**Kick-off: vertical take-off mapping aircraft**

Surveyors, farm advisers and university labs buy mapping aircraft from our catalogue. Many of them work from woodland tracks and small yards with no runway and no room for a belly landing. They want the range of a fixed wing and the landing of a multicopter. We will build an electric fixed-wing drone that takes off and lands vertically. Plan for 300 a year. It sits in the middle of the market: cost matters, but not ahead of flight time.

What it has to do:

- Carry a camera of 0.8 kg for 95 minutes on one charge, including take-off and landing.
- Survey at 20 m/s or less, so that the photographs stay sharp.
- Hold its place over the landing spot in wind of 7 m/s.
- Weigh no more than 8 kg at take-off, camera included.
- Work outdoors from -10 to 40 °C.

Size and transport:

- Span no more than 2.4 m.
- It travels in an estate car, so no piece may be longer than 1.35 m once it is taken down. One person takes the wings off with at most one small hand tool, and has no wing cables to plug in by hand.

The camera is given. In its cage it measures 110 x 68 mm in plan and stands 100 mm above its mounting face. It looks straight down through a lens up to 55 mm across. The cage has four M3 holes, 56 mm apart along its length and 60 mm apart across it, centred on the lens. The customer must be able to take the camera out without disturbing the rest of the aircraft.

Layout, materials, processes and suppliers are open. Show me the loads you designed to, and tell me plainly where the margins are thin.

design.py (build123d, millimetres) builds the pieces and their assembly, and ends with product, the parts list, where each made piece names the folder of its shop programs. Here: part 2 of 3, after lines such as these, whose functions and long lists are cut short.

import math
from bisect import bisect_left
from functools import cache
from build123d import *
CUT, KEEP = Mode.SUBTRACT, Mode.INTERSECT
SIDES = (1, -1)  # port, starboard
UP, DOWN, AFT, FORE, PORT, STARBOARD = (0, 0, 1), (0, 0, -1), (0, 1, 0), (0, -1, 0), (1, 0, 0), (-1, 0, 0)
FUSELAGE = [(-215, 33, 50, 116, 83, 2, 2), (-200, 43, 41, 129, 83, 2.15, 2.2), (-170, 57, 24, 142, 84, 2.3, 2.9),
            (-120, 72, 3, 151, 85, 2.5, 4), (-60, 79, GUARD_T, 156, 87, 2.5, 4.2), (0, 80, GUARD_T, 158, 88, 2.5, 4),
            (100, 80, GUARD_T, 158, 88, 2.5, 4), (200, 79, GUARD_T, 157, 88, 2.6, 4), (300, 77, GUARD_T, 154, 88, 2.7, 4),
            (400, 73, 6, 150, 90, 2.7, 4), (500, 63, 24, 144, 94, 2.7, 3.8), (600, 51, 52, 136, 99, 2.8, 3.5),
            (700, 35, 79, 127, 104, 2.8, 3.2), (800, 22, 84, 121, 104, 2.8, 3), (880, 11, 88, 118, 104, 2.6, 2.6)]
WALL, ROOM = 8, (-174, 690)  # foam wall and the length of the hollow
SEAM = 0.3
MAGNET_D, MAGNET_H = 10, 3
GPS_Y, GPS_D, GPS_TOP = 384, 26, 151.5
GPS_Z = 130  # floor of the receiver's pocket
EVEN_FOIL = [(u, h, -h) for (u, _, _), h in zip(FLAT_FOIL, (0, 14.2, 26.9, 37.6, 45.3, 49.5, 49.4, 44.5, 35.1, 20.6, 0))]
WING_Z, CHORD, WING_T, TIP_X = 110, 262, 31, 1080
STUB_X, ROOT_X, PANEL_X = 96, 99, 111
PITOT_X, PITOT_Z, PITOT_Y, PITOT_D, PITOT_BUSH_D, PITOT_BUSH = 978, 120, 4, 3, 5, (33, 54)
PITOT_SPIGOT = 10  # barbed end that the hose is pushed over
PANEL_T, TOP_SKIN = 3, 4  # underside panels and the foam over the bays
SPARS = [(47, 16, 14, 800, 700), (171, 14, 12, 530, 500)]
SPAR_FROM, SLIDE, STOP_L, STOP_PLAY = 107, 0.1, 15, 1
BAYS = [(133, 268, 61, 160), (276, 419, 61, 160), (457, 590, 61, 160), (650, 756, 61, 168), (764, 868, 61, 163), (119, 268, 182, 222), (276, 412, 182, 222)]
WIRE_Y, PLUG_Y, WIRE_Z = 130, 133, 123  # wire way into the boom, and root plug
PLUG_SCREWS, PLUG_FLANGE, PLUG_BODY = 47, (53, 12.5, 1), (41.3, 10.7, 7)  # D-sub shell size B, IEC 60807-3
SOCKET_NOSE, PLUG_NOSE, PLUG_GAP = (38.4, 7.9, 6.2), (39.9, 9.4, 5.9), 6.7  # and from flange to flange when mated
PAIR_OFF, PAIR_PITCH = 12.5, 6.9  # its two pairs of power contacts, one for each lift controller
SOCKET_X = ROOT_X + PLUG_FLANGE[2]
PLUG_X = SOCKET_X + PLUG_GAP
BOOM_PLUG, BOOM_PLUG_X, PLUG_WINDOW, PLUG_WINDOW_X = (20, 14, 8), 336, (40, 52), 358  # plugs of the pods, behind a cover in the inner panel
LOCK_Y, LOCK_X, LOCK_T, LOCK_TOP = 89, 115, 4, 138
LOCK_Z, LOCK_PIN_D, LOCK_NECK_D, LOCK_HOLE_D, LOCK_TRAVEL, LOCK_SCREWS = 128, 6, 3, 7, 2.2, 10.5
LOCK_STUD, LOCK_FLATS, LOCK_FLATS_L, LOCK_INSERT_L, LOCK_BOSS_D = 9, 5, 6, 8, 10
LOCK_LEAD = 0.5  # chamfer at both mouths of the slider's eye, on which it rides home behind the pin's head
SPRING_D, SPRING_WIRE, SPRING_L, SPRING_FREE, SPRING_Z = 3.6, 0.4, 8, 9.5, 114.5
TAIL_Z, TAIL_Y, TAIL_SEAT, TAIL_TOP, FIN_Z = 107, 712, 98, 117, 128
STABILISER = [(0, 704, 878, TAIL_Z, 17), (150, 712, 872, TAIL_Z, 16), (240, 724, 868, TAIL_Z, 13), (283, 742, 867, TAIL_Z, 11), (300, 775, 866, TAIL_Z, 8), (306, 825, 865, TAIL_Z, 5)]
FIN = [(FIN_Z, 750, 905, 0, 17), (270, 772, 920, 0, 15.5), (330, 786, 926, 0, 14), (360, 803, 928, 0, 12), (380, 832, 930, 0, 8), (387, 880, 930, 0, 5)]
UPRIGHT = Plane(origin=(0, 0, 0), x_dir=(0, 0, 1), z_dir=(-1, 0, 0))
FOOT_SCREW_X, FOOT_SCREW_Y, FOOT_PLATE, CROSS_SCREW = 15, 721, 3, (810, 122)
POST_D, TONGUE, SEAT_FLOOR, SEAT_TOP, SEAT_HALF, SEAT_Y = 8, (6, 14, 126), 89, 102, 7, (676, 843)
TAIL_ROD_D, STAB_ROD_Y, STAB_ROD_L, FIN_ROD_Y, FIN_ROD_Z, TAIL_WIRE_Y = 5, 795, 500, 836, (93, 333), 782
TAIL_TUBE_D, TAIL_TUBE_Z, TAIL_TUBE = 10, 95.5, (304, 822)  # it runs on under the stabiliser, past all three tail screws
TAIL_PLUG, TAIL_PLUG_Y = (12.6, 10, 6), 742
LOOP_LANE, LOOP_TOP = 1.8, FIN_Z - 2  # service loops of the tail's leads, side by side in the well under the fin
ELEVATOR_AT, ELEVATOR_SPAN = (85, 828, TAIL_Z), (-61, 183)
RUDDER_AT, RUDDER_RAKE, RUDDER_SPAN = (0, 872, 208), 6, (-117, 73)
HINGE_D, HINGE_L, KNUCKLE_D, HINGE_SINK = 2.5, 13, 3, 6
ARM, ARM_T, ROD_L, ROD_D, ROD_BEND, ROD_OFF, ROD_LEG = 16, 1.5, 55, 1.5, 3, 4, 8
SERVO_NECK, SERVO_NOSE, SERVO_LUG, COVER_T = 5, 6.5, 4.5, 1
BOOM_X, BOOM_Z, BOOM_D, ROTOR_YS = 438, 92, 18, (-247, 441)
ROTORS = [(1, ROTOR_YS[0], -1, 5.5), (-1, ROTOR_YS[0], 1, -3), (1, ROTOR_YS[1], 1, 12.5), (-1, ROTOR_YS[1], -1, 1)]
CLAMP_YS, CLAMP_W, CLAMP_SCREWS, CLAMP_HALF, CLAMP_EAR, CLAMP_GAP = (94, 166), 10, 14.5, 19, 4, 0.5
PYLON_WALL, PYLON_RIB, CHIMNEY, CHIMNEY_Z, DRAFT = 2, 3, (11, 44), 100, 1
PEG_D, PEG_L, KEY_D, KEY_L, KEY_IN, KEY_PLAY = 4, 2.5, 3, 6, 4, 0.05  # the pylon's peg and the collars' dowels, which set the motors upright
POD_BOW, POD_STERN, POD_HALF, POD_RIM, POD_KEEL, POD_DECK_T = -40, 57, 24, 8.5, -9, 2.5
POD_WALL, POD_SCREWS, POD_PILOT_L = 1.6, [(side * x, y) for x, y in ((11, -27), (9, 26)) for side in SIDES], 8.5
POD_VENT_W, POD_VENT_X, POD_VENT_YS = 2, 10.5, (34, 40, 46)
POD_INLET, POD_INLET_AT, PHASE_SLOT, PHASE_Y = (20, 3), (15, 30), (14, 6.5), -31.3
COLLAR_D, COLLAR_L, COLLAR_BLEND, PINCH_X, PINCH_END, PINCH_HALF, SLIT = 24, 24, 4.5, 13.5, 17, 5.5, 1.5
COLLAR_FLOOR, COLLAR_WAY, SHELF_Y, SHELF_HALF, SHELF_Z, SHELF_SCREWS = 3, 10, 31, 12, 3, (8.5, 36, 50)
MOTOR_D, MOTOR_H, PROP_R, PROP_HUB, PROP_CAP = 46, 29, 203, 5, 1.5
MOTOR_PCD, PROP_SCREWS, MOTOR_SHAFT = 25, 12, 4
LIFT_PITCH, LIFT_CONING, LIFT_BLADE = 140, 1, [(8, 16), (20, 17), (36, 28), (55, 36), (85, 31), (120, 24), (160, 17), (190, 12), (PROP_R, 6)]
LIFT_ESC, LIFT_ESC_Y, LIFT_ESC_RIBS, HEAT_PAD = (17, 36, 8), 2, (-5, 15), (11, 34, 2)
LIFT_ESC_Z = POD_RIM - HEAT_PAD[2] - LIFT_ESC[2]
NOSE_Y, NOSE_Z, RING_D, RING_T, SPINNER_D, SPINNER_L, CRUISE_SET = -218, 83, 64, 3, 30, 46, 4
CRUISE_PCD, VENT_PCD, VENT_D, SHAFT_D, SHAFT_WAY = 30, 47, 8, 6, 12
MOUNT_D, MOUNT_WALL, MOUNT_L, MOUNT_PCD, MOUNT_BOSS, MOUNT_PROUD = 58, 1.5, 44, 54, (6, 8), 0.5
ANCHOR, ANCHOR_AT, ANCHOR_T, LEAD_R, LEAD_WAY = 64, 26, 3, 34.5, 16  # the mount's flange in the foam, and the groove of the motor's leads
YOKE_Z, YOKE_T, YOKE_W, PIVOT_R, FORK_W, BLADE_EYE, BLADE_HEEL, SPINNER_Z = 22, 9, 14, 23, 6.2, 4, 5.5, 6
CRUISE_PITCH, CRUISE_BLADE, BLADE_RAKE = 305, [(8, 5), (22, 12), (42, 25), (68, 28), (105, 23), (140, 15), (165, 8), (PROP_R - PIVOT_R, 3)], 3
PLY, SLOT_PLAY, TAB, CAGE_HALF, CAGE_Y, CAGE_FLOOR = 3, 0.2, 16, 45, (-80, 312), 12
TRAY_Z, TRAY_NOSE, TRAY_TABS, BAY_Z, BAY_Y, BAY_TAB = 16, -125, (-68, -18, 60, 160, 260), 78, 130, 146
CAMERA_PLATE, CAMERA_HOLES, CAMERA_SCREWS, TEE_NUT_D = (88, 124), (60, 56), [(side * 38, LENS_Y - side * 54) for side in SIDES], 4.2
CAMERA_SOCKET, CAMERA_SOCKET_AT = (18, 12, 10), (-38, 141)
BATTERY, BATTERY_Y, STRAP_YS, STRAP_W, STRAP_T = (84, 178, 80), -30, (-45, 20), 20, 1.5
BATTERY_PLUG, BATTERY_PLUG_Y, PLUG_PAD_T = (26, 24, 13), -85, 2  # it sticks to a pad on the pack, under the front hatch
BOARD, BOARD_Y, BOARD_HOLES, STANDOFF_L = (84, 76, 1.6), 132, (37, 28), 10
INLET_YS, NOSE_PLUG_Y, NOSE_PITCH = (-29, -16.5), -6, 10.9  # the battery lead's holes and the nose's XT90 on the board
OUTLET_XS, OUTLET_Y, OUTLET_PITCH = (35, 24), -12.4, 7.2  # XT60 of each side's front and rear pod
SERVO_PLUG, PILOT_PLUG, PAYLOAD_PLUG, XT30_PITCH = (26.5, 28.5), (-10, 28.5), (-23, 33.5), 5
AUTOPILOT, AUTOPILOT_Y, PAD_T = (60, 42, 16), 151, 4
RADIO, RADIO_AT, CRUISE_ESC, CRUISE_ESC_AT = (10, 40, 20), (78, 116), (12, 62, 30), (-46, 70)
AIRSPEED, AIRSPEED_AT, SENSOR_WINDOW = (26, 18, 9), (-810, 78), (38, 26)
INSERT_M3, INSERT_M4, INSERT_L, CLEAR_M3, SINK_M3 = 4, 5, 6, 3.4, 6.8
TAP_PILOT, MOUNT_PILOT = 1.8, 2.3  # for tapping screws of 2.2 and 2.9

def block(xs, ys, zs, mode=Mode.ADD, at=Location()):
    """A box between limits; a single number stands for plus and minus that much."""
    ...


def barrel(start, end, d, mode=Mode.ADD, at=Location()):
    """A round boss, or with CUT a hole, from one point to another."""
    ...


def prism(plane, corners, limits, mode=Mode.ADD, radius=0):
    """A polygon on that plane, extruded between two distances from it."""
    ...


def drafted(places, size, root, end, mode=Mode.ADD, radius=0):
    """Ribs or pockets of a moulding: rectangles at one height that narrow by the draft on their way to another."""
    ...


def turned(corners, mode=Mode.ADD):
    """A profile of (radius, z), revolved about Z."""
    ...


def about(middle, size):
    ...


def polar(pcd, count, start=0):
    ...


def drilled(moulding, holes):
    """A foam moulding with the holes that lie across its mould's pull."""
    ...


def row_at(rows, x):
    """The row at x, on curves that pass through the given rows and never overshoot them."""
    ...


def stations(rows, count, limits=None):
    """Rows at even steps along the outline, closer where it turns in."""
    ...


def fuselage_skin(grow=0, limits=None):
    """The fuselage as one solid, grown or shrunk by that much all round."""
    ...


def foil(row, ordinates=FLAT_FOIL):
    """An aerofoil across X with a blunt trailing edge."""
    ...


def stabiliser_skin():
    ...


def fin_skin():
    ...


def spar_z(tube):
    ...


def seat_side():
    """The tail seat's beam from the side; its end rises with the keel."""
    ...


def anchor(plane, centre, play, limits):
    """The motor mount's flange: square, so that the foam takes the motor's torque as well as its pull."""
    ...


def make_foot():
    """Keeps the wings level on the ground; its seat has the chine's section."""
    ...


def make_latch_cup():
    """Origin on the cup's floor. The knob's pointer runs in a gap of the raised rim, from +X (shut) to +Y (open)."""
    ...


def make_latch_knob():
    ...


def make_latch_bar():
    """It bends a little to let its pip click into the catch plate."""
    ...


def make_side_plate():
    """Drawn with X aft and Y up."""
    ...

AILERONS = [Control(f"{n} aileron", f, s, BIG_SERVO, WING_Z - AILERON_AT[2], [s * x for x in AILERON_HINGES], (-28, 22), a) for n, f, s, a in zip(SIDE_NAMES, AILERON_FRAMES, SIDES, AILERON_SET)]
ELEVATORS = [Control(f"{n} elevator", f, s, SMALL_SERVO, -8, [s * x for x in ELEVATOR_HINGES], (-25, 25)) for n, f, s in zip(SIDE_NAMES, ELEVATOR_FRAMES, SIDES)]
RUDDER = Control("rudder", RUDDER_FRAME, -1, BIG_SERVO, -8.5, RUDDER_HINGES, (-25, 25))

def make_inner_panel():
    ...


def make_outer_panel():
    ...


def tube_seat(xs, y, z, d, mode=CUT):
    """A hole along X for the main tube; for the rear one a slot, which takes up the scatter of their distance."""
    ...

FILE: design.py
def make_lock_slider():
    """Origin on the lock pin's axis, in the slider's middle plane. The spring holds the edge of its eye in the pin's neck."""
    foot, eye = SPRING_Z + SPRING_L - LOCK_Z, (LOCK_HOLE_D - LOCK_NECK_D) / 2
    button = LOCK_TOP + LOCK_TRAVEL + 0.2 - LOCK_Z
    with BuildPart() as slider:
        block(LOCK_T / 2, 7, (foot, LOCK_TOP - 2.2 - LOCK_Z))
        block(LOCK_T / 2, 4, (0, button))
        with BuildSketch(Plane.XY.offset(button)):
            RectangleRounded(11, 20, 3)
        extrude(amount=2)
        barrel((-LOCK_T, 0, eye), (LOCK_T, 0, eye), LOCK_HOLE_D, CUT)
        chamfer(slider.edges(Select.LAST).filter_by(GeomType.CIRCLE), LOCK_LEAD)
        barrel((0, 0, foot), (0, 0, foot - 1.5), SPRING_D - 2 * SPRING_WIRE - 0.4)  # seat of the spring
    return slider.part


def make_lock_cover():
    """Drawn with Y up, about the lock pin."""
    with BuildPart() as cover:
        with BuildSketch():
            with Locations((0, (WING_Z + PANEL_T + LOCK_TOP) / 2 - LOCK_Z)):
                RectangleRounded(28, LOCK_TOP - WING_Z - PANEL_T, 1)
            Circle(LOCK_PIN_D / 2 + 0.5, mode=CUT)
            with GridLocations(2 * LOCK_SCREWS, 0, 2, 1):
                Circle(1.2, mode=CUT)
        extrude(amount=1.5)
    return cover.part


LOCK_NECK = (LOCK_X - ROOT_X - 0.5, LOCK_X - ROOT_X + LOCK_T + 0.4)
LOCK_PIN_L, LOCK_TIP_D = LOCK_NECK[1] + 6, 0.8


def make_lock_pin():
    """Origin at its shoulder; an M4 stud behind it; flats for a spanner, a neck and a lead-in cone ahead."""
    r, neck = LOCK_PIN_D / 2, LOCK_NECK_D / 2
    with BuildPart() as pin:
        turned([(0, -LOCK_STUD), (1.5, -LOCK_STUD), (2, 0.5 - LOCK_STUD), (2, -2), (1.5, -2), (1.5, 0), (r, 0), (r, LOCK_NECK[0]), (neck, LOCK_NECK[0]),
                (neck, LOCK_NECK[1]), (r, LOCK_NECK[1]), (r, LOCK_NECK[1] + 1), (LOCK_TIP_D / 2, LOCK_PIN_L), (0, LOCK_PIN_L)])
        for side in SIDES:
            block(r, (side * LOCK_FLATS / 2, side * r), (0, LOCK_FLATS_L), CUT)
    return pin.part


def make_lock_spring():
    with BuildPart() as spring:
        barrel((0, 0, 0), (0, 0, SPRING_L), SPRING_D)
        barrel((0, 0, 0), (0, 0, SPRING_L), SPRING_D - 2 * SPRING_WIRE, CUT)
    return spring.part


def make_pitot_bush():
    r, bore, length = PITOT_BUSH_D / 2, PITOT_D / 2 + 0.05, PITOT_BUSH[1] - PITOT_BUSH[0]
    with BuildPart() as bush:
        turned([(bore, 0), (r, 0), (r, length), (bore, length)])
    return bush.part


def make_pylon():
    """A channel let into the wing, with both spars threaded through its eyes; two saddles take the boom. Origin straight below the boom's centre line, at the datum."""
    (front, main, *_), (rear, aft, *_) = SPARS
    ends, top, rib_x = (front - main / 2 - 2.5, rear + aft / 2 + 2.5), WING_Z + PYLON_WALL, CLAMP_HALF - PYLON_RIB / 2
    ear = BOOM_Z + CLAMP_GAP + INSERT_L
    with BuildPart() as cores:  # the saddles are hollow from above, down to the inserts
        drafted([(0, y) for y in CLAMP_YS], (2 * (CLAMP_HALF - PYLON_RIB) - 0.2, CLAMP_W - 2 * PYLON_WALL), top, ear + 0.5, radius=1)
        barrel((0, 0, BOOM_Z), (0, CHORD, BOOM_Z), BOOM_D + 2 * PYLON_WALL, CUT)
    with BuildPart() as outline:  # of the flanges: level with the spars, and round each
        for (y, tube, *_), end in zip(SPARS, ends):
            block(CLAMP_HALF, (end, WIRE_Y), (WING_Z, spar_z(tube)))
            barrel((-CLAMP_HALF, y, spar_z(tube)), (CLAMP_HALF, y, spar_z(tube)), tube + SLIDE + 2 * PYLON_WALL)
    with BuildPart() as pylon:
        for ys in ((ends[0], WIRE_Y - CHIMNEY[1] / 2), (WIRE_Y + CHIMNEY[1] / 2, ends[1])):  # flanges, broken for the wires
            drafted([(x, sum(ys) / 2) for x in (rib_x, -rib_x)], (PYLON_RIB, ys[1] - ys[0]), top, top + main + 3 * PYLON_WALL)
        add(outline.part, mode=KEEP)
        block(CLAMP_HALF, ends, (WING_Z, top))
        drafted([(0, y) for y in CLAMP_YS], (2 * CLAMP_HALF, CLAMP_W), WING_Z, BOOM_Z + CLAMP_GAP, radius=3)  # saddles
        drafted([(0, WIRE_Y)], (CHIMNEY[0] + 2 * PYLON_WALL, CLAMP_YS[1] - CLAMP_YS[0]), WING_Z, CHIMNEY_Z)  # fairing round the wires
        drafted([(0, WIRE_Y)], (CHIMNEY[0] + 0.4, CLAMP_YS[1] - CLAMP_YS[0] - CLAMP_W - 1), CHIMNEY_Z, WING_Z, CUT, 2)
        drafted([(0, WIRE_Y)], CHIMNEY, top, WING_Z, CUT, 2)
        add(cores.part, mode=CUT)
        for y, tube, *_ in SPARS:
            tube_seat((-CLAMP_HALF, CLAMP_HALF), y, spar_z(tube), tube + SLIDE)
        barrel((0, 0, BOOM_Z), (0, CHORD, BOOM_Z), BOOM_D, CUT)
        tip = Plane((0, CLAMP_YS[0], BOOM_Z + BOOM_D / 2 - PEG_L))  # peg in the boom's hole
        add([Solid.make_cone(PEG_D / 2 - 0.5, PEG_D / 2, 0.5, tip), Solid.make_cylinder(PEG_D / 2, PEG_L, tip.offset(0.5))])
        for y in CLAMP_YS:
            for x in (CLAMP_SCREWS, -CLAMP_SCREWS):
                barrel((x, y, BOOM_Z), (x, y, ear), INSERT_M3, CUT)
                barrel((x, y, ear), (x, y, ear + 1), CLEAR_M3 - 0.2, CUT)
    return pylon.part


def make_clamp_cap():
    """Drawn about the boom, which runs along Z; the saddle lies toward +Y."""
    with BuildPart() as cap:
        with BuildSketch() as outline:
            Circle(BOOM_D / 2 + 2)
            with Locations((0, -CLAMP_GAP - CLAMP_EAR / 2)):
                Rectangle(2 * CLAMP_HALF, CLAMP_EAR)
            with Locations((0, BOOM_D - CLAMP_GAP)):
                Rectangle(4 * CLAMP_HALF, 2 * BOOM_D, mode=CUT)
            fillet([v for v in outline.vertices().group_by(Axis.Y)[0] if abs(v.X) < CLAMP_SCREWS], 3.2)
            Circle(BOOM_D / 2, mode=CUT)
        extrude(amount=CLAMP_W / 2, both=True)
        for x in (CLAMP_SCREWS, -CLAMP_SCREWS):
            barrel((x, 0, 0), (x, -BOOM_D, 0), CLEAR_M3, CUT)
    return cap.part


# ---------------------------------------------------------------- tail

@cache
def stabiliser_moulding():
    with BuildPart() as middle:  # carries the fuselage's lines through
        add(fuselage_skin())
        block(60, (TAIL_Y + SEAM, FUSELAGE[-1][0] - 1), (TAIL_SEAT, TAIL_TOP), KEEP)
    under = TAIL_SEAT - 5
    with BuildPart() as stabiliser:
        add(stabiliser_skin())
        block(row_at(FUSELAGE, STABILISER[0][1])[1] + SEAM, (690, TAIL_Y + 2), (under, 130), CUT)
        add(middle.part)
        for side, control in zip(SIDES, ELEVATORS):
            control.cut_out(sorted(side * x for x in ELEVATOR_SPAN))
            barrel((side * FOOT_SCREW_X, FOOT_SCREW_Y, under), (side * FOOT_SCREW_X, FOOT_SCREW_Y, 130), POST_D + 0.3, CUT)
        block(STAB_ROD_L / 2, about(STAB_ROD_Y, TAIL_ROD_D), (under, TAIL_Z), CUT)
        barrel((-STAB_ROD_L / 2, STAB_ROD_Y, TAIL_Z), (STAB_ROD_L / 2, STAB_ROD_Y, TAIL_Z), TAIL_ROD_D, CUT)
        block(ELEVATOR_AT[0] - 20, (TAIL_WIRE_Y - 14, TAIL_WIRE_Y - 8), (under, TAIL_Z), CUT)  # servo leads
        block(5, (TAIL_WIRE_Y - 16, TAIL_WIRE_Y + 5), (under, 130), CUT)
        block(SEAT_HALF + 0.2, (TAIL_Y - 2, SEAT_Y[1] + 0.5), (under, SEAT_TOP + 0.2), CUT)  # the tail seat's beam
        block(SEAT_HALF + 0.2, (TAIL_Y - 2, TAIL_WIRE_Y - 8), (under, SEAT_TOP + TAIL_PLUG[2] + 1), CUT)  # and the plugs on it
        block(TONGUE[0] / 2 + 0.2, about(CROSS_SCREW[0], TONGUE[1] + 0.4), (under, 130), CUT)
        barrel((0, FIN_ROD_Y, under), (0, FIN_ROD_Y, 130), TAIL_ROD_D + 0.3, CUT)
    return stabiliser.part


STABILISER_HOLES = [hole for control in ELEVATORS for hole in control.hinge_holes(-1)]


def make_stabiliser():
    return drilled(stabiliser_moulding(), STABILISER_HOLES)


@cache
def fin_moulding():
    with BuildPart() as fin:
        add(fin_skin())
        RUDDER.cut_out((RUDDER_SPAN[0], RUDDER_SPAN[1] + 20))
        block((-15, 0), about(FIN_ROD_Y, TAIL_ROD_D), (FIN_Z - 1, FIN_ROD_Z[1]), CUT)
        barrel((0, FIN_ROD_Y, FIN_Z - 1), (0, FIN_ROD_Y, FIN_ROD_Z[1]), TAIL_ROD_D, CUT)
        prism(Plane.YZ, [(TAIL_WIRE_Y - 4, FIN_Z - 1), (TAIL_WIRE_Y + 4, FIN_Z - 1), (TAIL_WIRE_Y + 26, FIN_Z + 60), (TAIL_WIRE_Y + 18, FIN_Z + 60)], (-15, 2), CUT)  # servo lead
    return fin.part


def make_fin():
    return drilled(fin_moulding(), RUDDER.hinge_holes(-1))


def make_fin_foot():
    _, nose, tail, middle, thick = FIN[0]
    y, z = CROSS_SCREW
    with BuildPart() as foot:
        extrude(Face(UPRIGHT * foil((TAIL_TOP, nose - 2, tail - 19, middle, thick + 1), EVEN_FOIL)), FIN_Z - TAIL_TOP, dir=(0, 0, 1))
        bar = [(FOOT_SCREW_X + 8, TAIL_Y + 1), (FOOT_SCREW_X + 8, FOOT_SCREW_Y + 7), (7, FOOT_SCREW_Y + 14), (7, nose + 22)]
        prism(Plane.XY, bar + [(-x, v) for x, v in bar[::-1]], (TAIL_TOP, TAIL_TOP + FOOT_PLATE), radius=3)
        for side in SIDES:
            barrel((side * FOOT_SCREW_X, FOOT_SCREW_Y, TAIL_TOP), (side * FOOT_SCREW_X, FOOT_SCREW_Y, FIN_Z), CLEAR_M3, CUT)
        block(TONGUE[0] / 2 + 0.1, about(y, TONGUE[1] + 0.4), (TAIL_TOP, FIN_Z), CUT)
        block(5, (TAIL_WIRE_Y - 12, TAIL_WIRE_Y + 6), (TAIL_TOP, FIN_Z), CUT)
        barrel((0, FIN_ROD_Y, TAIL_TOP), (0, FIN_ROD_Y, FIN_Z), TAIL_ROD_D + SLIDE, CUT)
        barrel((-TONGUE[0] / 2 - 2, y, z), (12, y, z), CLEAR_M3, CUT)
        barrel((TONGUE[0] / 2 + 4, y, z), (12, y, z), 6.6, CUT)
    return foot.part


def make_tail_seat():
    """A closed beam, glued on the tail tube and between the fuselage halves; its posts reach through the stabiliser to the fin's foot."""
    wide, long, top = TONGUE
    y, z = CROSS_SCREW
    with BuildPart() as seat:
        prism(Plane.YZ, seat_side(), (-SEAT_HALF, SEAT_HALF))
        for side in SIDES:
            x = side * FOOT_SCREW_X
            block((0, x + side * 5), about(FOOT_SCREW_Y, 10), (TAIL_SEAT - 5, TAIL_SEAT))
            barrel((x, FOOT_SCREW_Y, TAIL_SEAT), (x, FOOT_SCREW_Y, TAIL_TOP), POST_D)
            barrel((x, FOOT_SCREW_Y, TAIL_TOP - INSERT_L), (x, FOOT_SCREW_Y, TAIL_TOP), INSERT_M3, CUT)
            barrel((x, FOOT_SCREW_Y, TAIL_TOP - 9), (x, FOOT_SCREW_Y, TAIL_TOP), 3.2, CUT)
        prism(Plane.YZ, [(y - long / 2, TAIL_SEAT), (y + long / 2, TAIL_SEAT), (y + long / 2, top), (y + long / 2 - 1, top + 1), (y - long / 2 + 1, top + 1), (y - long / 2, top)], (-wide / 2, wide / 2))
        barrel((-wide, y, z), (wide, y, z), INSERT_M3, CUT)
        barrel((0, SEAT_Y[0], TAIL_TUBE_Z), (0, TAIL_TUBE[1], TAIL_TUBE_Z), TAIL_TUBE_D + SLIDE, CUT)
        barrel((0, TAIL_TUBE[1], TAIL_TUBE_Z), (0, FIN_ROD_Y, TAIL_TUBE_Z), 4, CUT)  # lets the powder out
        barrel((0, FIN_ROD_Y, FIN_ROD_Z[0] - 0.5), (0, FIN_ROD_Y, SEAT_TOP), TAIL_ROD_D + 0.2, CUT)
    return seat.part


# ---------------------------------------------------------------- motor pods: origin on the boom's axis under the motor, the boom toward +Y

def pod_plan(z, inset=0, bow=0, wall=0):
    """The pod's outline at height z, drawn in by inset at the sides and by bow more at the tip; with a wall, its inside."""
    half = [(12 - (inset + wall) / 2, POD_BOW + inset + bow, 11 - (inset + wall) / 2), (POD_HALF + 1 - inset, -4, 60 - 3 * inset),
            (POD_HALF - 7 - (inset + wall) / 2, POD_STERN - inset / 4 - wall * 0.75, 3 - wall)]
    corners = half + [(-x, y, r) for x, y, r in half[::-1]]
    with BuildSketch(Plane.XY.offset(z)) as plan:
        Polygon(*((x, y) for x, y, _ in corners), align=None)
        for x, y, r in corners:
            fillet(plan.vertices().sort_by_distance((x, y, 0))[0], r)
    return plan.sketch


@cache
def pod_skin(wall=0):
    levels = [(POD_KEEL + wall, 9 + wall * 0.4, 10), (POD_KEEL + 3 + wall * 0.7, 4.5 + wall * 0.8, 4.5), (POD_KEEL + 9, 1.5 + wall, 1.2), (POD_RIM, wall, 0)]
    return Solid.make_loft([pod_plan(*level, wall).wire() for level in levels])


def collar_notch():
    return [(-SHELF_HALF - 0.6, POD_RIM + 1), (-SHELF_HALF - 0.2, SHELF_Z - 0.5), (-6, -5), (6, -5), (SHELF_HALF + 0.2, SHELF_Z - 0.5), (SHELF_HALF + 0.6, POD_RIM + 1)]


@cache
def pod_room():
    """What the core of the hull's mould forms."""
    with BuildPart() as bosses:
        for x, y in POD_SCREWS:
            add(Solid.make_cone(2.6, 2.3, POD_RIM - POD_KEEL, Plane((x, y, POD_KEEL))))
            add(Solid.make_cone(0.8, TAP_PILOT / 2, POD_PILOT_L, Plane((x, y, POD_RIM - POD_PILOT_L))), mode=CUT)
        drafted([(0, y) for y in LIFT_ESC_RIBS], (LIFT_ESC[0], 1.2), POD_KEEL, LIFT_ESC_Z)  # they hold the controller up against its pad
    with BuildPart() as room:
        add(pod_skin(POD_WALL))
        add(bosses.part, mode=CUT)
    return room.part


def make_pod_hull():
    with BuildPart() as hull:
        add(pod_skin())
        add(pod_room(), mode=CUT)
        prism(Plane.XZ, collar_notch(), (-POD_STERN - 1, -POD_STERN + 6), CUT)
        with BuildSketch(Plane.XY.offset(POD_KEEL)):  # the controller's cooling air, and rain, leave through the floor
            with Locations(*((0, y) for y in POD_VENT_YS)):
                SlotOverall(14, POD_VENT_W)
            with Locations(*((side * POD_VENT_X, LIFT_ESC_Y + 4) for side in SIDES)):
                SlotOverall(20, POD_VENT_W, rotation=90)
        extrude(amount=POD_WALL + 1, mode=CUT)
    return hull.part


SHELF_HOLES = [(side * SHELF_SCREWS[0], y) for side in SIDES for y in SHELF_SCREWS[1:]]
MOTOR_HOLES = polar(MOTOR_PCD, 4, 45)


def make_pod_deck():
    """The motor's mount, the hull's lid and the controller's heat sink."""
    with BuildPart() as deck:
        with BuildSketch():
            add(pod_plan(0))
            Circle(3.5, mode=CUT)
            with Locations(*MOTOR_HOLES, *SHELF_HOLES):
                Circle(CLEAR_M3 / 2, mode=CUT)
            with Locations(*POD_SCREWS):
                Circle(1.3, mode=CUT)
            with Locations((0, PHASE_Y)):  # phase wires, ahead of the motor's base
                RectangleRounded(*PHASE_SLOT, 2, mode=CUT)
            with Locations(*((side * POD_INLET_AT[0], POD_INLET_AT[1]) for side in SIDES)):  # inlets for the rotor's wash
                SlotOverall(*POD_INLET, rotation=90, mode=CUT)
        extrude(amount=POD_DECK_T)
    return deck.part


def collar_outline():
    """The ring with its lug for the pinch screw."""
    with BuildSketch() as ring:
        Circle(COLLAR_D / 2)
        Polygon((-SHELF_HALF, 0), (0, -PINCH_HALF), (PINCH_END, -PINCH_HALF), (PINCH_END, POD_RIM), (-SHELF_HALF, POD_RIM), align=None)
        fillet([v for v in ring.vertices() if abs(math.hypot(v.X, v.Y) - COLLAR_D / 2) < 0.01 and abs(v.Y) > 1], COLLAR_BLEND)
    return ring.sketch


def make_collar():
    """Origin at the pod's stern: Z runs toward the motor, Y up."""
    shelf = POD_STERN - SHELF_Y
    with BuildPart() as collar:
        extrude(collar_outline(), COLLAR_L, dir=(0, 0, -1))
        with BuildSketch():
            with Locations((0, (SHELF_Z + POD_RIM) / 2)):
                Rectangle(2 * SHELF_HALF, POD_RIM - SHELF_Z)
        extrude(amount=shelf)
        bore = BOOM_D / 2 + 0.01
        turned([(0, shelf), (COLLAR_WAY / 2, shelf), (COLLAR_WAY / 2, -COLLAR_FLOOR), (bore, -COLLAR_FLOOR), (bore, 0.5 - COLLAR_L), (bore + 0.5, -COLLAR_L), (0, -COLLAR_L)], CUT)
        block((0, PINCH_END), SLIT / 2, (-COLLAR_L, 0), CUT)
        pinch = -(COLLAR_L + COLLAR_FLOOR) / 2
        barrel((PINCH_X, POD_RIM, pinch), (PINCH_X, 0, pinch), CLEAR_M3, CUT)
        barrel((PINCH_X, 0, pinch), (PINCH_X, -PINCH_HALF, pinch), 3, CUT)
        for x, y in SHELF_HOLES:
            barrel((x, SHELF_Z, POD_STERN - y), (x, POD_RIM, POD_STERN - y), 3, CUT)
        barrel((0, 0, -COLLAR_FLOOR - KEY_IN), (0, -COLLAR_D, -COLLAR_FLOOR - KEY_IN), KEY_D - 0.02, CUT)  # reamed for the dowel
    return collar.part


# ---------------------------------------------------------------- cruise drive

CRUISE_HOLES, MOUNT_HOLES, VENTS = polar(CRUISE_PCD, 4, 45), polar(MOUNT_PCD, 4, 45), polar(VENT_PCD, 8, 22.5)


def make_firewall():
    with BuildPart() as firewall:
        with BuildSketch():
            Circle(RING_D / 2)
            for holes, d in (([(0, 0)], SHAFT_WAY), (CRUISE_HOLES + MOUNT_HOLES, CLEAR_M3), (VENTS, VENT_D)):
                with Locations(*holes):
                    Circle(d / 2, mode=CUT)
        extrude(amount=-RING_T)
    return firewall.part


def make_motor_mount():
    """A nylon sleeve, locked in the foam by its flange. It keeps the motor's heat from the glue, and the leads, which run outside it, from the bell."""
    r, bore, end = MOUNT_D / 2, MOUNT_D / 2 - MOUNT_WALL, -RING_T - MOUNT_L
    boss_d, boss_l = MOUNT_BOSS
    with BuildPart() as mount:
        barrel((0, 0, -RING_T), (0, 0, end), MOUNT_D)
        anchor(Plane.XY, 0, 0, (-ANCHOR_AT - ANCHOR_T, -ANCHOR_AT))
        barrel((0, 0, -RING_T), (0, 0, end), 2 * bore, CUT)
        for x, y in MOUNT_HOLES:
            barrel((x, y, -RING_T), (x, y, -RING_T - boss_l), boss_d)
            barrel((x, y, -RING_T), (x, y, -RING_T - boss_l), MOUNT_PILOT, CUT)
        block((0, r), LEAD_WAY / 2, (-RING_T - boss_l, 0), CUT)  # the leads' way out, ahead of the bell
    return mount.part


FORK_FLOOR, YOKE_END = PIVOT_R - BLADE_HEEL - 0.1, PIVOT_R + 5


def make_yoke():
    with BuildPart() as yoke:
        with BuildSketch():
            Rectangle(2 * YOKE_END, YOKE_W)
            with GridLocations(2 * FORK_FLOOR + 20, 0, 2, 1):
                RectangleRounded(20, FORK_W, 1.6, mode=CUT)
            Circle(SHAFT_D / 2, mode=CUT)
        extrude(amount=YOKE_T)
        for x in (PIVOT_R, -PIVOT_R):
            barrel((x, -YOKE_W, YOKE_T / 2), (x, YOKE_W, YOKE_T / 2), 3.1, CUT)
        barrel((0, 0, YOKE_T / 2), (0, YOKE_W, YOKE_T / 2), 3, CUT)
    return yoke.part


SPINNER_TIP, SPINNER_BOW, SPINNER_LAND, SPINNER_SLOT, SHAFT_PILOT, SPINNER_SINK = 4.5, 95, 3, YOKE_Z + YOKE_T - SPINNER_Z, 4, 8


def make_spinner():
    """Straddles the yoke and centres on the shaft's end; one screw draws both onto the shaft's collar."""
    r, pilot, seat = SPINNER_D / 2, SPINNER_SLOT + SHAFT_PILOT + 1, SPINNER_L - SPINNER_SINK
    with BuildPart() as spinner:
        with BuildSketch(Plane.XZ):
            with BuildLine():
                Polyline((SPINNER_TIP, SPINNER_L), (3, SPINNER_L), (3, seat), (CLEAR_M3 / 2, seat), (CLEAR_M3 / 2, pilot), (SHAFT_D / 2 + 0.05, pilot), (SHAFT_D / 2 + 0.05, 0), (r, 0), (r, SPINNER_LAND))
                RadiusArc((r, SPINNER_LAND), (SPINNER_TIP, SPINNER_L), -SPINNER_BOW)
            make_face()
        revolve(axis=Axis.Z)
        block(r + 1, YOKE_W / 2 + 0.1, (0, SPINNER_SLOT), CUT)
    return spinner.part


# ---------------------------------------------------------------- bought units

def blade(rows, pitch, hand, root, thick, rake=0):
    """A propeller blade along +X that pulls toward +Z; rows give the distance from its origin and the chord."""
    sections = []
    for x, chord in stations(rows, 16):
        angle = math.degrees(math.atan(pitch / (2 * math.pi * (x + root)))) * min(1, (x - rows[0][0]) / (rows[2][0] - rows[0][0]))
        height = max(thick * (1 - x / 60), 0.085 * chord, 0.9)
        points = [Vector(0, chord / 2 * math.cos(a), height / 2 * math.sin(a) * (1 + 0.3 * hand * math.cos(a))) for a in (k * math.pi / 6 for k in range(13))]
        place = Pos(x, 0, x * math.tan(math.radians(rake))) * Rot(hand * angle, 0, 0)
        points = [(place * Pos(p)).position for p in points]
        sections.append(Wire([Edge.make_spline(half, parameters=list(range(7))) for half in (points[:7], points[6:])]))
    return Solid.make_loft(sections)


def make_lift_propeller(hand):
    one = blade(LIFT_BLADE, LIFT_PITCH, hand, 0, PROP_HUB - 0.5, LIFT_CONING).moved(Pos(0, 0, PROP_HUB / 2))
    with BuildPart() as propeller:
        barrel((0, 0, 0), (0, 0, PROP_HUB), 24)
        add([one, one.rotate(Axis.Z, 180)])
        propeller_holes(PROP_HUB)
    return propeller.part


def propeller_holes(depth):
    for x, d in ((0, MOTOR_SHAFT), (PROP_SCREWS / 2, 3.2), (-PROP_SCREWS / 2, 3.2)):
        barrel((x, 0, 0), (x, 0, depth), d, CUT)


def make_propeller_cap():
    with BuildPart() as cap:
        barrel((0, 0, 0), (0, 0, PROP_CAP), 20)
        propeller_holes(PROP_CAP)
    return cap.part


def make_cruise_blade():
    """Origin on its pivot. The square heel stops on the fork's floor when the blade is open."""
    e, heel, half = BLADE_EYE, BLADE_HEEL, FORK_W / 2 - 0.1
    with BuildPart() as piece:
        with BuildSketch(Plane.XZ):
            Circle(e)
            Polygon((0, 0), (-heel, 0), (-heel, e), (0, e), (10, 3.5), (10, -2.5), (0, -e), align=None)
            Circle(1.55, mode=CUT)
        extrude(amount=half, both=True)
        for side in SIDES:
            prism(Plane.XY, [(-heel, side * (half - 1.4)), (1.4 - heel, side * half), (-heel, side * half)], (-e, e), CUT)
        add(blade(CRUISE_BLADE, CRUISE_PITCH, 1, PIVOT_R, 5, BLADE_RAKE))
    return piece.part


def motor_base(d, holes, tube, bearing, top, outlet, reach):
    """Flange and bearing tube of an outrunner, with the sleeve of its leads at that angle, out to that radius."""
    with BuildPart() as base:
        turned([(bearing / 2, 0), (d / 2 - 1, 0), (d / 2, 1), (d / 2, 6), (tube / 2, 6), (tube / 2, top), (bearing / 2, top)])
        for x, y in holes:
            barrel((x, y, 0), (x, y, 6), 3, CUT)
        block((d / 2 - 2, reach), 7.5, (1, 6), at=Rot(0, 0, outlet))
    return base.part


def motor_stator(tube, zs):
    """Twelve wound teeth, 41 across."""
    with BuildPart() as stator:
        with BuildSketch(Plane.XY.offset(zs[0])):
            Circle(20.5)
            with PolarLocations(20, 12, start_angle=15):
                Rectangle(20, 1.6, mode=CUT)
            Circle(tube / 2, mode=CUT)
        extrude(amount=zs[1] - zs[0])
        with Locations((0, 0, sum(zs) / 2)):
            with PolarLocations(15, 12):
                Box(7, 5, zs[1] - zs[0] + 4)
    return stator.part


def bell_inside(d, zs, roof, hub):
    """Fourteen magnets in the steel ring, and cooling windows in the end plate."""
    with BuildSketch(Plane.XY.offset(zs[0])) as magnets:
        Circle(d / 2 - 0.9)
        Circle(20.8, mode=CUT)
        with PolarLocations(21, 14):
            Rectangle(5, 2, mode=CUT)
    extrude(magnets.sketch, zs[1] - zs[0])
    with BuildSketch(Plane.XY.offset(roof - 1)) as windows:
        with PolarLocations((hub + 20) / 2, 6, start_angle=30):
            RectangleRounded(19 - hub, 10, 3)
    extrude(windows.sketch, 8, mode=CUT)


LIFT_STACK, CRUISE_STACK, CRUISE_D, CRUISE_L, LIFT_OUTLET, CRUISE_OUTLET = (9, 21), (11, 35), 46, 43, 23.5, 24


def make_lift_bell():
    r, shaft = MOTOR_D / 2, MOTOR_SHAFT / 2
    with BuildPart() as bell:
        turned([(0, 0.2), (2.8, 0.2), (2.8, 1), (shaft, 1), (shaft, 22), (3, 22), (3, 23.5), (9.5, 23.5), (10, 24.5), (r - 1, 24), (r - 1, 7), (r, 7), (r, 24.5), (r - 1.5, 26), (10, 27.5),
                (10, MOTOR_H), (shaft, MOTOR_H), (shaft, MOTOR_H + PROP_HUB + PROP_CAP), (0, MOTOR_H + PROP_HUB + PROP_CAP)])
        bell_inside(MOTOR_D, LIFT_STACK, 24, 11)
        for x in (PROP_SCREWS / 2, -PROP_SCREWS / 2):
            barrel((x, 0, 23.5), (x, 0, MOTOR_H), 3, CUT)
    return bell.part

def make_cruise_bell():
    """Z points aft from the firewall's back, as in the lift motors; the shaft comes out through the base."""
    r, shaft, collar = CRUISE_D / 2, SHAFT_D / 2, -RING_T - YOKE_Z
    tip = collar - YOKE_T - SHAFT_PILOT
    with BuildPart() as bell:
        turned([(0, tip + 10), (1.5, tip + 10), (1.5, tip), (shaft - 0.4, tip), (shaft, tip + 0.4), (shaft, collar), (5, collar), (5, -0.5), (shaft, -0.5), (shaft, 37), (4, 37), (4, 39), (r - 1, 39), (r - 1, 7), (r, 7),
                (r, CRUISE_L - 3), (r - 3, CRUISE_L - 1), (8, CRUISE_L), (0, CRUISE_L)])
        bell_inside(CRUISE_D, CRUISE_STACK, 39, 10)
        block(5, (shaft - 0.5, 5), (collar - YOKE_T + 1, collar - 1), CUT)  # flat for the set screw
    return bell.part


def tube(d, bore, length):
    with BuildPart() as piece:
        barrel((0, 0, 0), (0, 0, length), d)
        if bore:
            barrel((0, 0, 0), (0, 0, length), bore, CUT)
    return piece.part


BOOM_FROM = ROTOR_YS[0] + POD_STERN + COLLAR_FLOOR
BOOM_L = ROTOR_YS[1] - POD_STERN - COLLAR_FLOOR - BOOM_FROM


def make_boom():
    """Along Y from its front end: on top a slot for the wires and a hole for the pylon's peg, below a notch at each end for a collar's dowel."""
    with BuildPart() as boom:
        barrel((0, 0, 0), (0, BOOM_L, 0), BOOM_D)
        barrel((0, 0, 0), (0, BOOM_L, 0), BOOM_D - 2, CUT)
        with BuildSketch():
            with Locations((0, WIRE_Y - BOOM_FROM)):
                SlotOverall(CHIMNEY[1] + 2, 10, rotation=90)
            with Locations((0, CLAMP_YS[0] - BOOM_FROM)):
                Circle(PEG_D / 2 + KEY_PLAY)
        extrude(amount=BOOM_D, mode=CUT)
        with BuildSketch():
            with Locations((0, 0), (0, BOOM_L)):
                SlotCenterToCenter(2 * KEY_IN + 1, KEY_D + KEY_PLAY, rotation=90)
        extrude(amount=-BOOM_D, mode=CUT)
    return boom.part


def brick(size, radius=2):
    """A boxed unit that stands on z = 0."""
    with BuildPart() as unit:
        Box(*size, align=(Align.CENTER, Align.CENTER, Align.MIN))
        fillet(unit.edges().filter_by(Axis.Z), radius)
    return unit.part


def make_servo(case):
    """Origin on the output shaft in the arm's plane; the case lies toward -X."""
    length, thick, high = case
    with BuildPart() as servo:
        block((-SERVO_NECK - high, -SERVO_NECK), (SERVO_NOSE - length, SERVO_NOSE), thick / 2)
        block((-SERVO_NECK - 6, -SERVO_NECK - 4), (SERVO_NOSE - length - SERVO_LUG, SERVO_NOSE + SERVO_LUG), thick / 2)
        barrel((-SERVO_NECK, 0, 0), (-2.5, 0, 0), thick - 1.5)
        barrel((-SERVO_NECK - 3, 0, 0), (0, 0, 0), 4.9, CUT)
    return servo.part


def make_servo_arm():
    with BuildPart() as arm:
        with BuildSketch(Plane.YZ):
            Polygon((3.2, 0), (-3.2, 0), (-2, -ARM), (2, -ARM), align=None)
            with Locations((0, -ARM)):
                Circle(2)
                Circle(ROD_D / 2 + 0.05, mode=CUT)
        extrude(amount=ARM_T / 2, both=True)
        barrel((-2.3, 0, 0), (1.5, 0, 0), 7)
        barrel((-SERVO_NECK - 3, 0, 0), (0, 0, 0), 4.8)
    return arm.part


def make_keeper():
    """Origin where the pushrod passes the horn. Its eye goes over the rod's leg, and its jaws snap onto the shank."""
    face, jaws = -ARM_T / 2 - 0.2, (-11.5, -8.5)
    with BuildPart() as keeper:
        block((face - 1.5, face), (jaws[0], 2.2), 2.2)
        block((face, ROD_OFF + 1.5), jaws, 1.6)
        barrel((face - 2, 0, 0), (face, 0, 0), ROD_D + 0.1, CUT)
        barrel((ROD_OFF, jaws[0], 0), (ROD_OFF, jaws[1], 0), ROD_D, CUT)
        block((face, ROD_OFF + 2), jaws, ROD_D / 2 - 0.3, CUT)
        prism(Plane.XZ, [(ROD_OFF + 0.6, 0), (ROD_OFF + 1.6, -1), (ROD_OFF + 1.6, 1)], [-y for y in jaws[::-1]], CUT)
    return keeper.part


def make_hinge_fork():
    with BuildPart() as fork:
        barrel((-2.2, 0, 0), (2.2, 0, 0), KNUCKLE_D)
        block(1.5, (-2.1, 0), 0.6)
        barrel((0, -1.7, 0), (0, -HINGE_L, 0), HINGE_D)
        barrel((-0.8, 0, 0), (0.8, 0, 0), KNUCKLE_D + 0.3, CUT)
        barrel((-2, 0, 0), (2, 0, 0), 1)
    return fork.part


def make_hinge_eye():
    with BuildPart() as eye:
        barrel((-0.75, 0, 0), (0.75, 0, 0), KNUCKLE_D)
        block(0.75, (0, 2.5), 0.6)
        barrel((0, 1.8, 0), (0, HINGE_L, 0), HINGE_D)
        barrel((-1, 0, 0), (1, 0, 0), 1.06, CUT)
    return eye.part


def d_sub(nose, hollow=False):
    """Half of a 9W4 connector, with its flange behind z = 0 and its nose toward +Z."""
    with BuildPart() as half:
        with BuildSketch():
            RectangleRounded(*PLUG_FLANGE[:2], 1)
            with GridLocations(PLUG_SCREWS, 0, 2, 1):
                Circle(1.55, mode=CUT)
        extrude(amount=-PLUG_FLANGE[2])
        with BuildSketch():
            RectangleRounded(*nose[:2], 2.5)
            if hollow:
                RectangleRounded(SOCKET_NOSE[0] + 0.5, SOCKET_NOSE[1] + 0.5, 2.2, mode=CUT)
        extrude(amount=nose[2])
        with BuildSketch():
            RectangleRounded(*PLUG_BODY[:2], 2.5)
        extrude(amount=-PLUG_BODY[2])
    return half.part


def keyed_shell(size, places, inset, depth, mode=Mode.ADD):
    """Noses or mouths of a keyed connector, side by side: two corners are cut off, so that it mates one way only."""
    pitch, high = size[0] / places, size[2]
    for k in range(places):
        (x0, x1), low, top, key = about((k + 0.5) * pitch - size[0] / 2, pitch - 2 * inset), inset, high - inset, min(pitch, high) / 6
        prism(Plane.XZ, [(x0, low), (x1 - key, low), (x1, low + key), (x1, top - key), (x1 - key, top), (x0, top)], (0, depth), mode)


def make_socket(size, places=1):
    """Lies on z = 0 with its mouths at y = 0, facing +Y."""
    with BuildPart() as socket:
        block(size[0] / 2, (-size[1], 0), (0, size[2]))
        keyed_shell(size, places, 0.8, size[1] / 2, CUT)
    return socket.part


def make_plug(size, places=1):
    """For one of a socket's places, drawn as it sits in a single one."""
    one = (size[0] / places, *size[1:])
    with BuildPart() as plug:
        block(one[0] / 2 - 0.1, (0, size[1]), (0.1, size[2]))
        keyed_shell(one, 1, 0.82, size[1] / 2 - 0.5)
    return plug.part


def make_pitot_tube():
    """Z runs aft from its mouth."""
    r, spigot = PITOT_D / 2, PITOT_BUSH[1] - PITOT_Y
    end = spigot + PITOT_SPIGOT
    with BuildPart() as pitot:
        turned([(0.75, 0), (r, 0), (r, spigot), (1.2, spigot), (1.2, end - 3), (r, end - 3), (1.1, end), (0.75, end)])
    return pitot.part


def make_strap():
    half, low, high = BATTERY[0] / 2, TRAY_Z, TRAY_Z + PLY + BATTERY[2]
    with BuildPart() as strap:
        with BuildSketch(Plane.XZ):
            with Locations((0, (low + high) / 2)):
                RectangleRounded(2 * (half + STRAP_T), high - low + 2 * STRAP_T, STRAP_T)
                Rectangle(2 * half, high - low, mode=CUT)
        extrude(amount=STRAP_W / 2, both=True)
    return strap.part


def make_satellite_receiver():
    r = GPS_D / 2
    with BuildPart() as receiver:
        turned([(0, GPS_Z), (r, GPS_Z), (r, GPS_TOP - 1), (r - 1, GPS_TOP), (0, GPS_TOP)])
    return receiver.part


def make_tee_nut():
    """Its flange lies under z = 0; the prongs are left out"""
    with BuildPart() as nut:
        turned([(1.5, -0.8), (5, -0.8), (5, 0), (TEE_NUT_D / 2, 0), (TEE_NUT_D / 2, PLY), (1.5, PLY)])
    return nut.part


def make_dowel():
    r = KEY_D / 2
    with BuildPart() as dowel:
        turned([(0, 0), (r - 0.3, 0), (r, 0.3), (r, KEY_L - 0.3), (r - 0.3, KEY_L), (0, KEY_L)])
    return dowel.part


def make_standoff():
    with BuildPart() as standoff:
        with BuildSketch():
            RegularPolygon(2.75, 6, major_radius=False)
            Circle(1.5, mode=CUT)
        extrude(amount=STANDOFF_L)
    return standoff.part


def screw(head, d, length):
    """Socket cap ("cap"), button ("button") or tapping ("tapping") screw; origin under the head."""
    r = d / 2
    top = {"cap": [(0.915 * d, 0), (0.915 * d, 0.9 * d), (0.83 * d, d), (0, d)],
           "button": [(0.95 * d, 0), (0.95 * d, 0.08 * d), (0.86 * d, 0.22 * d), (0.39 * d, 0.55 * d), (0, 0.55 * d)],
           "tapping": [(0.95 * d, 0), (0.95 * d, 0.48 * d), (0.63 * d, 0.83 * d), (0, 0.83 * d)]}[head]
    tip = [(0.1 * d, -length), (r, 0.8 * d - length)] if head == "tapping" else [(0.385 * d, -length), (r, 0.12 * d - length)]
    with BuildPart() as piece:
        turned([(0, -length), *tip, (r, 0), *top])
        with BuildSketch(Plane.XY.offset(top[-1][1])):
            RegularPolygon(0.33 * d, 6, major_radius=False)
        extrude(amount=-0.35 * d, mode=CUT)
    return piece.part


def make_lock_nut(d, flats, high):
    with BuildPart() as nut:
        with BuildSketch():
            RegularPolygon(flats / 2, 6, major_radius=False)
        extrude(amount=0.8 * d)
        barrel((0, 0, 0), (0, 0, high), flats - 0.4)
        barrel((0, 0, 0), (0, 0, high), d, CUT)
    return nut.part


def sunk(d, bore, length):
    """An insert or set screw that lies below z = 0."""
    with BuildPart() as piece:
        barrel((0, 0, 0), (0, 0, -length), d)
        if bore:
            barrel((0, 0, 0), (0, 0, -length), bore, CUT)
    return piece.part


# ---------------------------------------------------------------- places

OUTWARD, INWARD = (PORT, STARBOARD), (STARBOARD, PORT)
ACROSS, ALONG = Plane.XZ.location, Plane.YZ.location  # plates that stand across and along the fuselage
PODS = [Pos(side * BOOM_X, y, BOOM_Z) * Rot(0, 0, 180 * (y > 0)) for side, y, *_ in ROTORS]
COLLARS = [pod * Pos(0, POD_STERN, 0) * Rot(90, 0, 0) for pod in PODS]
MOTOR_Z = POD_RIM + POD_DECK_T
MOTORS = [pod * Pos(0, 0, MOTOR_Z) for pod in PODS]
BELLS = [Pos(motor.position) * Rot(0, 0, rotor[3]) for motor, rotor in zip(MOTORS, ROTORS)]
NOSE = Pos(0, NOSE_Y, NOSE_Z) * Rot(90, 0, 0)
SPIN = NOSE * Rot(0, 0, -CRUISE_SET)
BEHIND = Pos(0, 0, -RING_T) * Rot(0, 180, 0)
PIVOTS = [SPIN * Rot(0, 0, a) * Pos(PIVOT_R, 0, YOKE_Z + YOKE_T / 2) for a in (0, 180)]
LOCKS = [Pos(side * (LOCK_X + LOCK_T / 2), LOCK_Y, LOCK_Z) for side in SIDES]
LOCK_COVER_X = LOCK_X + LOCK_T + 0.3
CLAMPS = [(side * BOOM_X, y) for side in SIDES for y in CLAMP_YS]
BOARD_Z = TRAY_Z + PLY + STANDOFF_L
BATTERY_TOP, PILOT_TOP, CRUISE_ESC_X = TRAY_Z + PLY + BATTERY[2], BAY_Z + PLY + PAD_T + AUTOPILOT[2], CAGE_HALF + PLY + CRUISE_ESC[0] / 2
BOOM_PLUGS = [Pos(side * BOOM_PLUG_X, PLUG_Y + way * PAIR_OFF, WING_Z + PANEL_T) * Rot(0, 0, -90 * side) for side in SIDES for way in (-1, 1)]
TAIL_PLUG_XS = [side * TAIL_PLUG[0] / 3 for side in (*SIDES, 0)]
FLIP = Rot(180, 0, 0)


def on_side(side, x, y, z, way=1):
    """A place on that side whose Z points outboard (way 1) or inboard (-1) and whose Y points up."""
    return Location(Plane(origin=(side * x, y, z), x_dir=(0, side * way, 0), z_dir=(side * way, 0, 0)))


def along(place, way=UP):
    return tuple(round(v, 6) for v in (place * Pos(way)).position - place.position)


def copies(name, *numbers):
    return [f"{name}-{n}" for n in numbers]


def batch(name, k, size):
    """The copies that belong to the k-th user of that many each."""
    return copies(name, *range(k * size + 1, (k + 1) * size + 1))


def put(names, way=UP, travel=40, **more):
    return {"put": [names] if isinstance(names, str) else names, "from": way, "travel": travel, **more}


# ---------------------------------------------------------------- harness

RED, BLUE, DARK, PALE = "#c0281e rubber", "#24489c rubber", "black rubber", "#d8d8d0 rubber"


def cable(d, finish, *corners, bend=3.5):
    """A lead along straight runs, with a bend of so many diameters at each corner."""
    points = [Vector(corner) for corner in corners]
    runs = [(b - a).normalized() for a, b in zip(points, points[1:])]
    through = [(points[0], runs[0])]
    for corner, before, after in zip(points[1:], runs, runs[1:]):
        reach = bend * d * math.tan(math.radians(before.get_angle(after)) / 2)
        through += [(corner - before * reach, before), (corner + after * reach, after)]
    through.append((points[-1], runs[-1]))
    return {"d": d, "finish": finish, "through": [["frame", [round(v, 2) for v in point], [round(v, 4) for v in way]] for point, way in through]}


def lead_end(control, y):
    """Where the lead leaves a servo's case."""
    return (control.servo * Pos(-SERVO_NECK - control.case[2], y, 0)).position


def power_harness():
    """From the battery to the board, and on to both root sockets, the nose, the autopilot and the camera."""
    board, shelf, pilot = BOARD_Z + BOARD[2], BAY_Z + PLY, PILOT_TOP
    esc_front, esc_rear = about(CRUISE_ESC_AT[0], CRUISE_ESC[1])
    socket, pack, level, leads = SOCKET_X - PLUG_BODY[2], BATTERY_Y - BATTERY[1] / 2, BATTERY_TOP + PLUG_PAD_T + BATTERY_PLUG[2] / 2, []
    for pole, finish, inlet in zip((-1, 1), (RED, DARK), INLET_YS):
        x, low = pole * BATTERY_PLUG[0] / 4, level - 40
        leads.append(cable(6.5, finish, (x, pack, low), (x, pack - 21, low), (x, pack - 21, level), (x, BATTERY_PLUG_Y - BATTERY_PLUG[1], level), bend=3))
        leads.append(cable(6.5, finish, (x, BATTERY_PLUG_Y + BATTERY_PLUG[1], level), (x, BOARD_Y + inlet, level), (0, BOARD_Y + inlet, board), bend=3))
        y, arch = BOARD_Y + OUTLET_Y + pole * OUTLET_PITCH / 2, WIRE_Z + 1 - 3 * pole
        front, rear = (PLUG_Y + way * PAIR_OFF + pole * PAIR_PITCH / 2 for way in (-1, 1))
        for side in SIDES:
            outer, inner = (side * x for x in OUTLET_XS)
            leads.append(cable(3.5, finish, (outer, y, board), (outer, y, WIRE_Z), (side * socket, front, WIRE_Z)))
            leads.append(cable(3.5, finish, (inner, y, board), (inner, y, arch), (inner, rear, arch), (side * socket, rear, WIRE_Z)))
        x, z = -pole * NOSE_PITCH / 2, CRUISE_ESC_AT[1] + 1 + 3 * pole
        leads.append(cable(4, finish, (x, BOARD_Y + NOSE_PLUG_Y, board), (x, BOARD_Y + NOSE_PLUG_Y, z), (CRUISE_ESC_X, 84, z), (CRUISE_ESC_X, esc_rear, z)))
        x, y, lane = SERVO_PLUG[0] - pole * XT30_PITCH / 2, BOARD_Y + SERVO_PLUG[1], BOARD_Y + BOARD_HOLES[1] + 2.5 * pole
        leads.append(cable(2, finish, (x, y, board), (x, y, board + 22), (BOARD_HOLES[0], lane, BAY_Z - 8), (BOARD_HOLES[0], lane, pilot + 9), (21, lane, pilot + 9), (21, lane, pilot)))
        x, y, lane = PAYLOAD_PLUG[0] + pole * XT30_PITCH / 2, BOARD_Y + PAYLOAD_PLUG[1], CAMERA_SOCKET_AT[1] - 2.5 - 1.2 * pole
        leads.append(cable(1.6, finish, (x, y, board), (x, y, board + 20), (CAMERA_SOCKET_AT[0], lane, BAY_Z - 18), (CAMERA_SOCKET_AT[0], lane, shelf)))
    x, y, lane = PILOT_PLUG[0], BOARD_Y + PILOT_PLUG[1], BOARD_Y + BOARD_HOLES[1] + 2
    leads.append(cable(2.5, PALE, (x, y, board), (x, y, BAY_Z - 14), (-BOARD_HOLES[0], lane, BAY_Z - 10), (-BOARD_HOLES[0], lane, pilot + 9), (-18, lane, pilot + 9), (-18, lane, pilot)))
    outlet = NOSE_Y + RING_T + 3.5
    for d, finish, rise in ((3.5, RED, -5.5), (3.5, BLUE, -1.5), (3.5, DARK, 2.5), (1.6, PALE, 6)):  # phases and index sensor
        z, level = NOSE_Z + rise, CRUISE_ESC_AT[1] + 2 * rise
        leads.append(cable(d, finish, (CRUISE_OUTLET - 0.5, outlet, z), (LEAD_R, outlet, z), (LEAD_R, ROOM[0] + 12, z), (CRUISE_ESC_X - 3, -128, level), (CRUISE_ESC_X, esc_front, level), bend=(LEAD_R - CRUISE_OUTLET) / d))
    return leads


def signal_harness():
    """From the autopilot. The leads to the tail and the satellite receiver pass the camera's bay outside the cage."""
    pilot, cage, fore, leads = PILOT_TOP, CAGE_HALF + PLY, AUTOPILOT_Y - AUTOPILOT[1] / 2 + 7, []
    over, z = pilot + 11, CRUISE_ESC_AT[1] + 10
    leads.append(cable(2, PALE, (14, fore - 7, pilot - 8), (14, 106, z), (CRUISE_ESC_X, 84, z), (CRUISE_ESC_X, CRUISE_ESC_AT[0] + CRUISE_ESC[1] / 2, z)))
    for side in SIDES:
        leads.append(cable(2.2, PALE, (side * 16, fore, pilot), (side * 16, fore, over), (side * cage, PLUG_Y, WIRE_Z - 4), (side * (SOCKET_X - PLUG_BODY[2]), PLUG_Y, WIRE_Z)))
        leads.append(cable(1.6, PALE, (side * 11, fore, pilot), (side * 11, fore, over), (side * 14, RADIO_AT[0] + 16, RADIO_AT[1]), (side * (CAGE_HALF - RADIO[0]), RADIO_AT[0] + 12, RADIO_AT[1])))
    (x, y), down = CAMERA_SOCKET_AT, BOARD_Y + BOARD_HOLES[1] - 4
    leads.append(cable(1.6, PALE, (-24, down, pilot), (-24, down, pilot + 6), (x, down, pilot + 6), (x, down, BAY_Z - 8), (x, y + 3, BAY_Z - 8), (x, y + 3, BAY_Z + PLY)))

    def past_camera(side):
        return [(side * 8, AUTOPILOT_Y - 2, pilot), (side * 8, AUTOPILOT_Y - 2, over), (side * (cage + 9), AUTOPILOT_Y - 2, over), (side * (cage + 9), 200, pilot), (side * (cage + 9), CAGE_Y[1] + 6, pilot)]

    level, rise = SEAT_TOP + TAIL_PLUG[2] / 2, TAIL_WIRE_Y - 11
    leads.append(cable(2.5, DARK, *past_camera(1), (0, GPS_Y - 36, GPS_Z - 12), (0, GPS_Y - 26, GPS_Z + 3), (0, GPS_Y - GPS_D / 2, GPS_Z + 3)))
    leads.append(cable(3, PALE, *past_camera(-1), (-12, 500, 76), (-10, 590, 76), (-10, 650, level), (0, SEAT_Y[0] + 6, level), (0, TAIL_PLUG_Y - TAIL_PLUG[1], level)))
    plug = TAIL_PLUG_Y + TAIL_PLUG[1]

    def service_loop(x, up, down):
        """From a tail plug once round the well: the slack on which the tail is lifted to reach the plugs."""
        return [(x, plug, level), (up, TAIL_WIRE_Y, level), (up, TAIL_WIRE_Y, LOOP_TOP), (down, rise, LOOP_TOP)]

    for side, x, elevator in zip(SIDES, TAIL_PLUG_XS, ELEVATORS):
        lane = side * 2 * LOOP_LANE
        leads.append(cable(1.6, PALE, *service_loop(x, lane, lane), (lane, rise, level), (lead_end(elevator, 0).X, rise, level), bend=3))
    up, down = about(0, LOOP_LANE)[::-1]
    leads.append(cable(1.6, PALE, *service_loop(0, up, down), (down, rise, level + LOOP_LANE), (down, TAIL_WIRE_Y, level + LOOP_LANE), (down, TAIL_WIRE_Y, FIN_Z - 1), lead_end(RUDDER, -11), bend=3))
    return leads


def wing_harness(k):
    """From the root plug to both pods of that side, to the aileron servo and to the airspeed sensor."""
    side, plug, floor, leads = SIDES[k], PLUG_X + PLUG_BODY[2], WING_Z + PANEL_T + AIRSPEED[2] / 2, []
    inboard, outboard, seat = *about(BOOM_PLUG_X, 2 * BOOM_PLUG[1]), WING_Z + PANEL_T + BOOM_PLUG[2] / 2
    for pod, way in ((PODS[k], -1), (PODS[k + 2], 1)):
        stern, esc = pod.position.Y - way * SHELF_Y, pod.position.Y - way * (LIFT_ESC_Y + LIFT_ESC[1] / 2)
        for d, finish, pole in ((3.5, RED, -1), (3.5, DARK, 1), (1.6, PALE, 0)):
            off, lane, low = pole * PAIR_PITCH / 2 if pole else -8 * way, 2.6 * pole, BOOM_Z + (-1.2 if pole else 2.2)
            contact, x, y = PLUG_Y + way * PAIR_OFF + off, side * (BOOM_X + lane), WIRE_Y + way * PAIR_OFF + off
            leads.append(cable(d, finish, (side * plug, contact, WIRE_Z), (side * BAYS[0][0], contact, WIRE_Z), (side * BAYS[0][1], contact, seat), (side * inboard, contact, seat)))
            leads.append(cable(d, finish, (side * outboard, contact, seat), (side * (outboard + 15), contact, seat), (side * (BOOM_X - 35), y, WIRE_Z), (x, y, WIRE_Z),
                               (x, y, low), (x, stern, low), (x + side * lane / 2, esc, BOOM_Z + LIFT_ESC_Z + 2.5)))
        out, under = MOTOR_Z + 4, LIFT_ESC_Z - 1.5
        for x in (-4.2, 0, 4.2):  # phases: out of the base's side, down through the deck and back under the controller
            corners = [(-LIFT_OUTLET + 0.2, out), (-LIFT_OUTLET - 9, out), (-LIFT_OUTLET - 9, under - 0.1), (LIFT_ESC_RIBS[0] - 6, under)]
            leads.append(cable(3, DARK, *((pod * Pos(x, y, z)).position for y, z in corners), bend=3))

    def past_pylon(lane):
        return [(side * plug, PLUG_Y + lane, WIRE_Z), (side * BAYS[0][0], PLUG_Y + lane, floor - 1), (side * (outboard + 15), PLUG_Y + lane, floor - 1),
                (side * (BOOM_X - 35), WIRE_Y + lane, floor - 1), (side * (BOOM_X + 32), WIRE_Y + lane, floor - 1)]

    servo = lead_end(AILERONS[k], -9)
    leads.append(cable(1.6, PALE, *past_pylon(1), (side * (BAYS[2][1] - 20), servo.Y, servo.Z), servo))
    x, y = AIRSPEED_AT
    if side * x > 0:
        leads.append(cable(1.6, PALE, *past_pylon(-1), (side * (BAYS[2][1] - 30), y, floor), (x - side * AIRSPEED[0] / 2, y, floor - 1)))
        leads.append(cable(4, "clear", (x + side * AIRSPEED[0] / 2, y, floor - 1), (side * PITOT_X, y, PITOT_Z), (side * PITOT_X, PITOT_BUSH[1] + 1, PITOT_Z)))  # pitot hose
    return leads


if __name__ == "__main__":
    side_plate, standoff, strap, foot, magnet, tee_nut = make_side_plate(), make_standoff(), make_strap(), make_foot(), tube(MAGNET_D, 0, MAGNET_H), make_tee_nut()
    cup, knob, bar, wave_washer = make_latch_cup(), make_latch_knob(), make_latch_bar(), tube(11, 6.4, 0.5)
    inner_panel, outer_panel, pylon, cap, boom, bush = make_inner_panel(), make_outer_panel(), make_pylon(), make_clamp_cap(), make_boom(), make_pitot_bush()
    main_spar, rear_spar = (tube(d, d - 2, end - SPAR_FROM) for _, d, _, end, _ in SPARS)
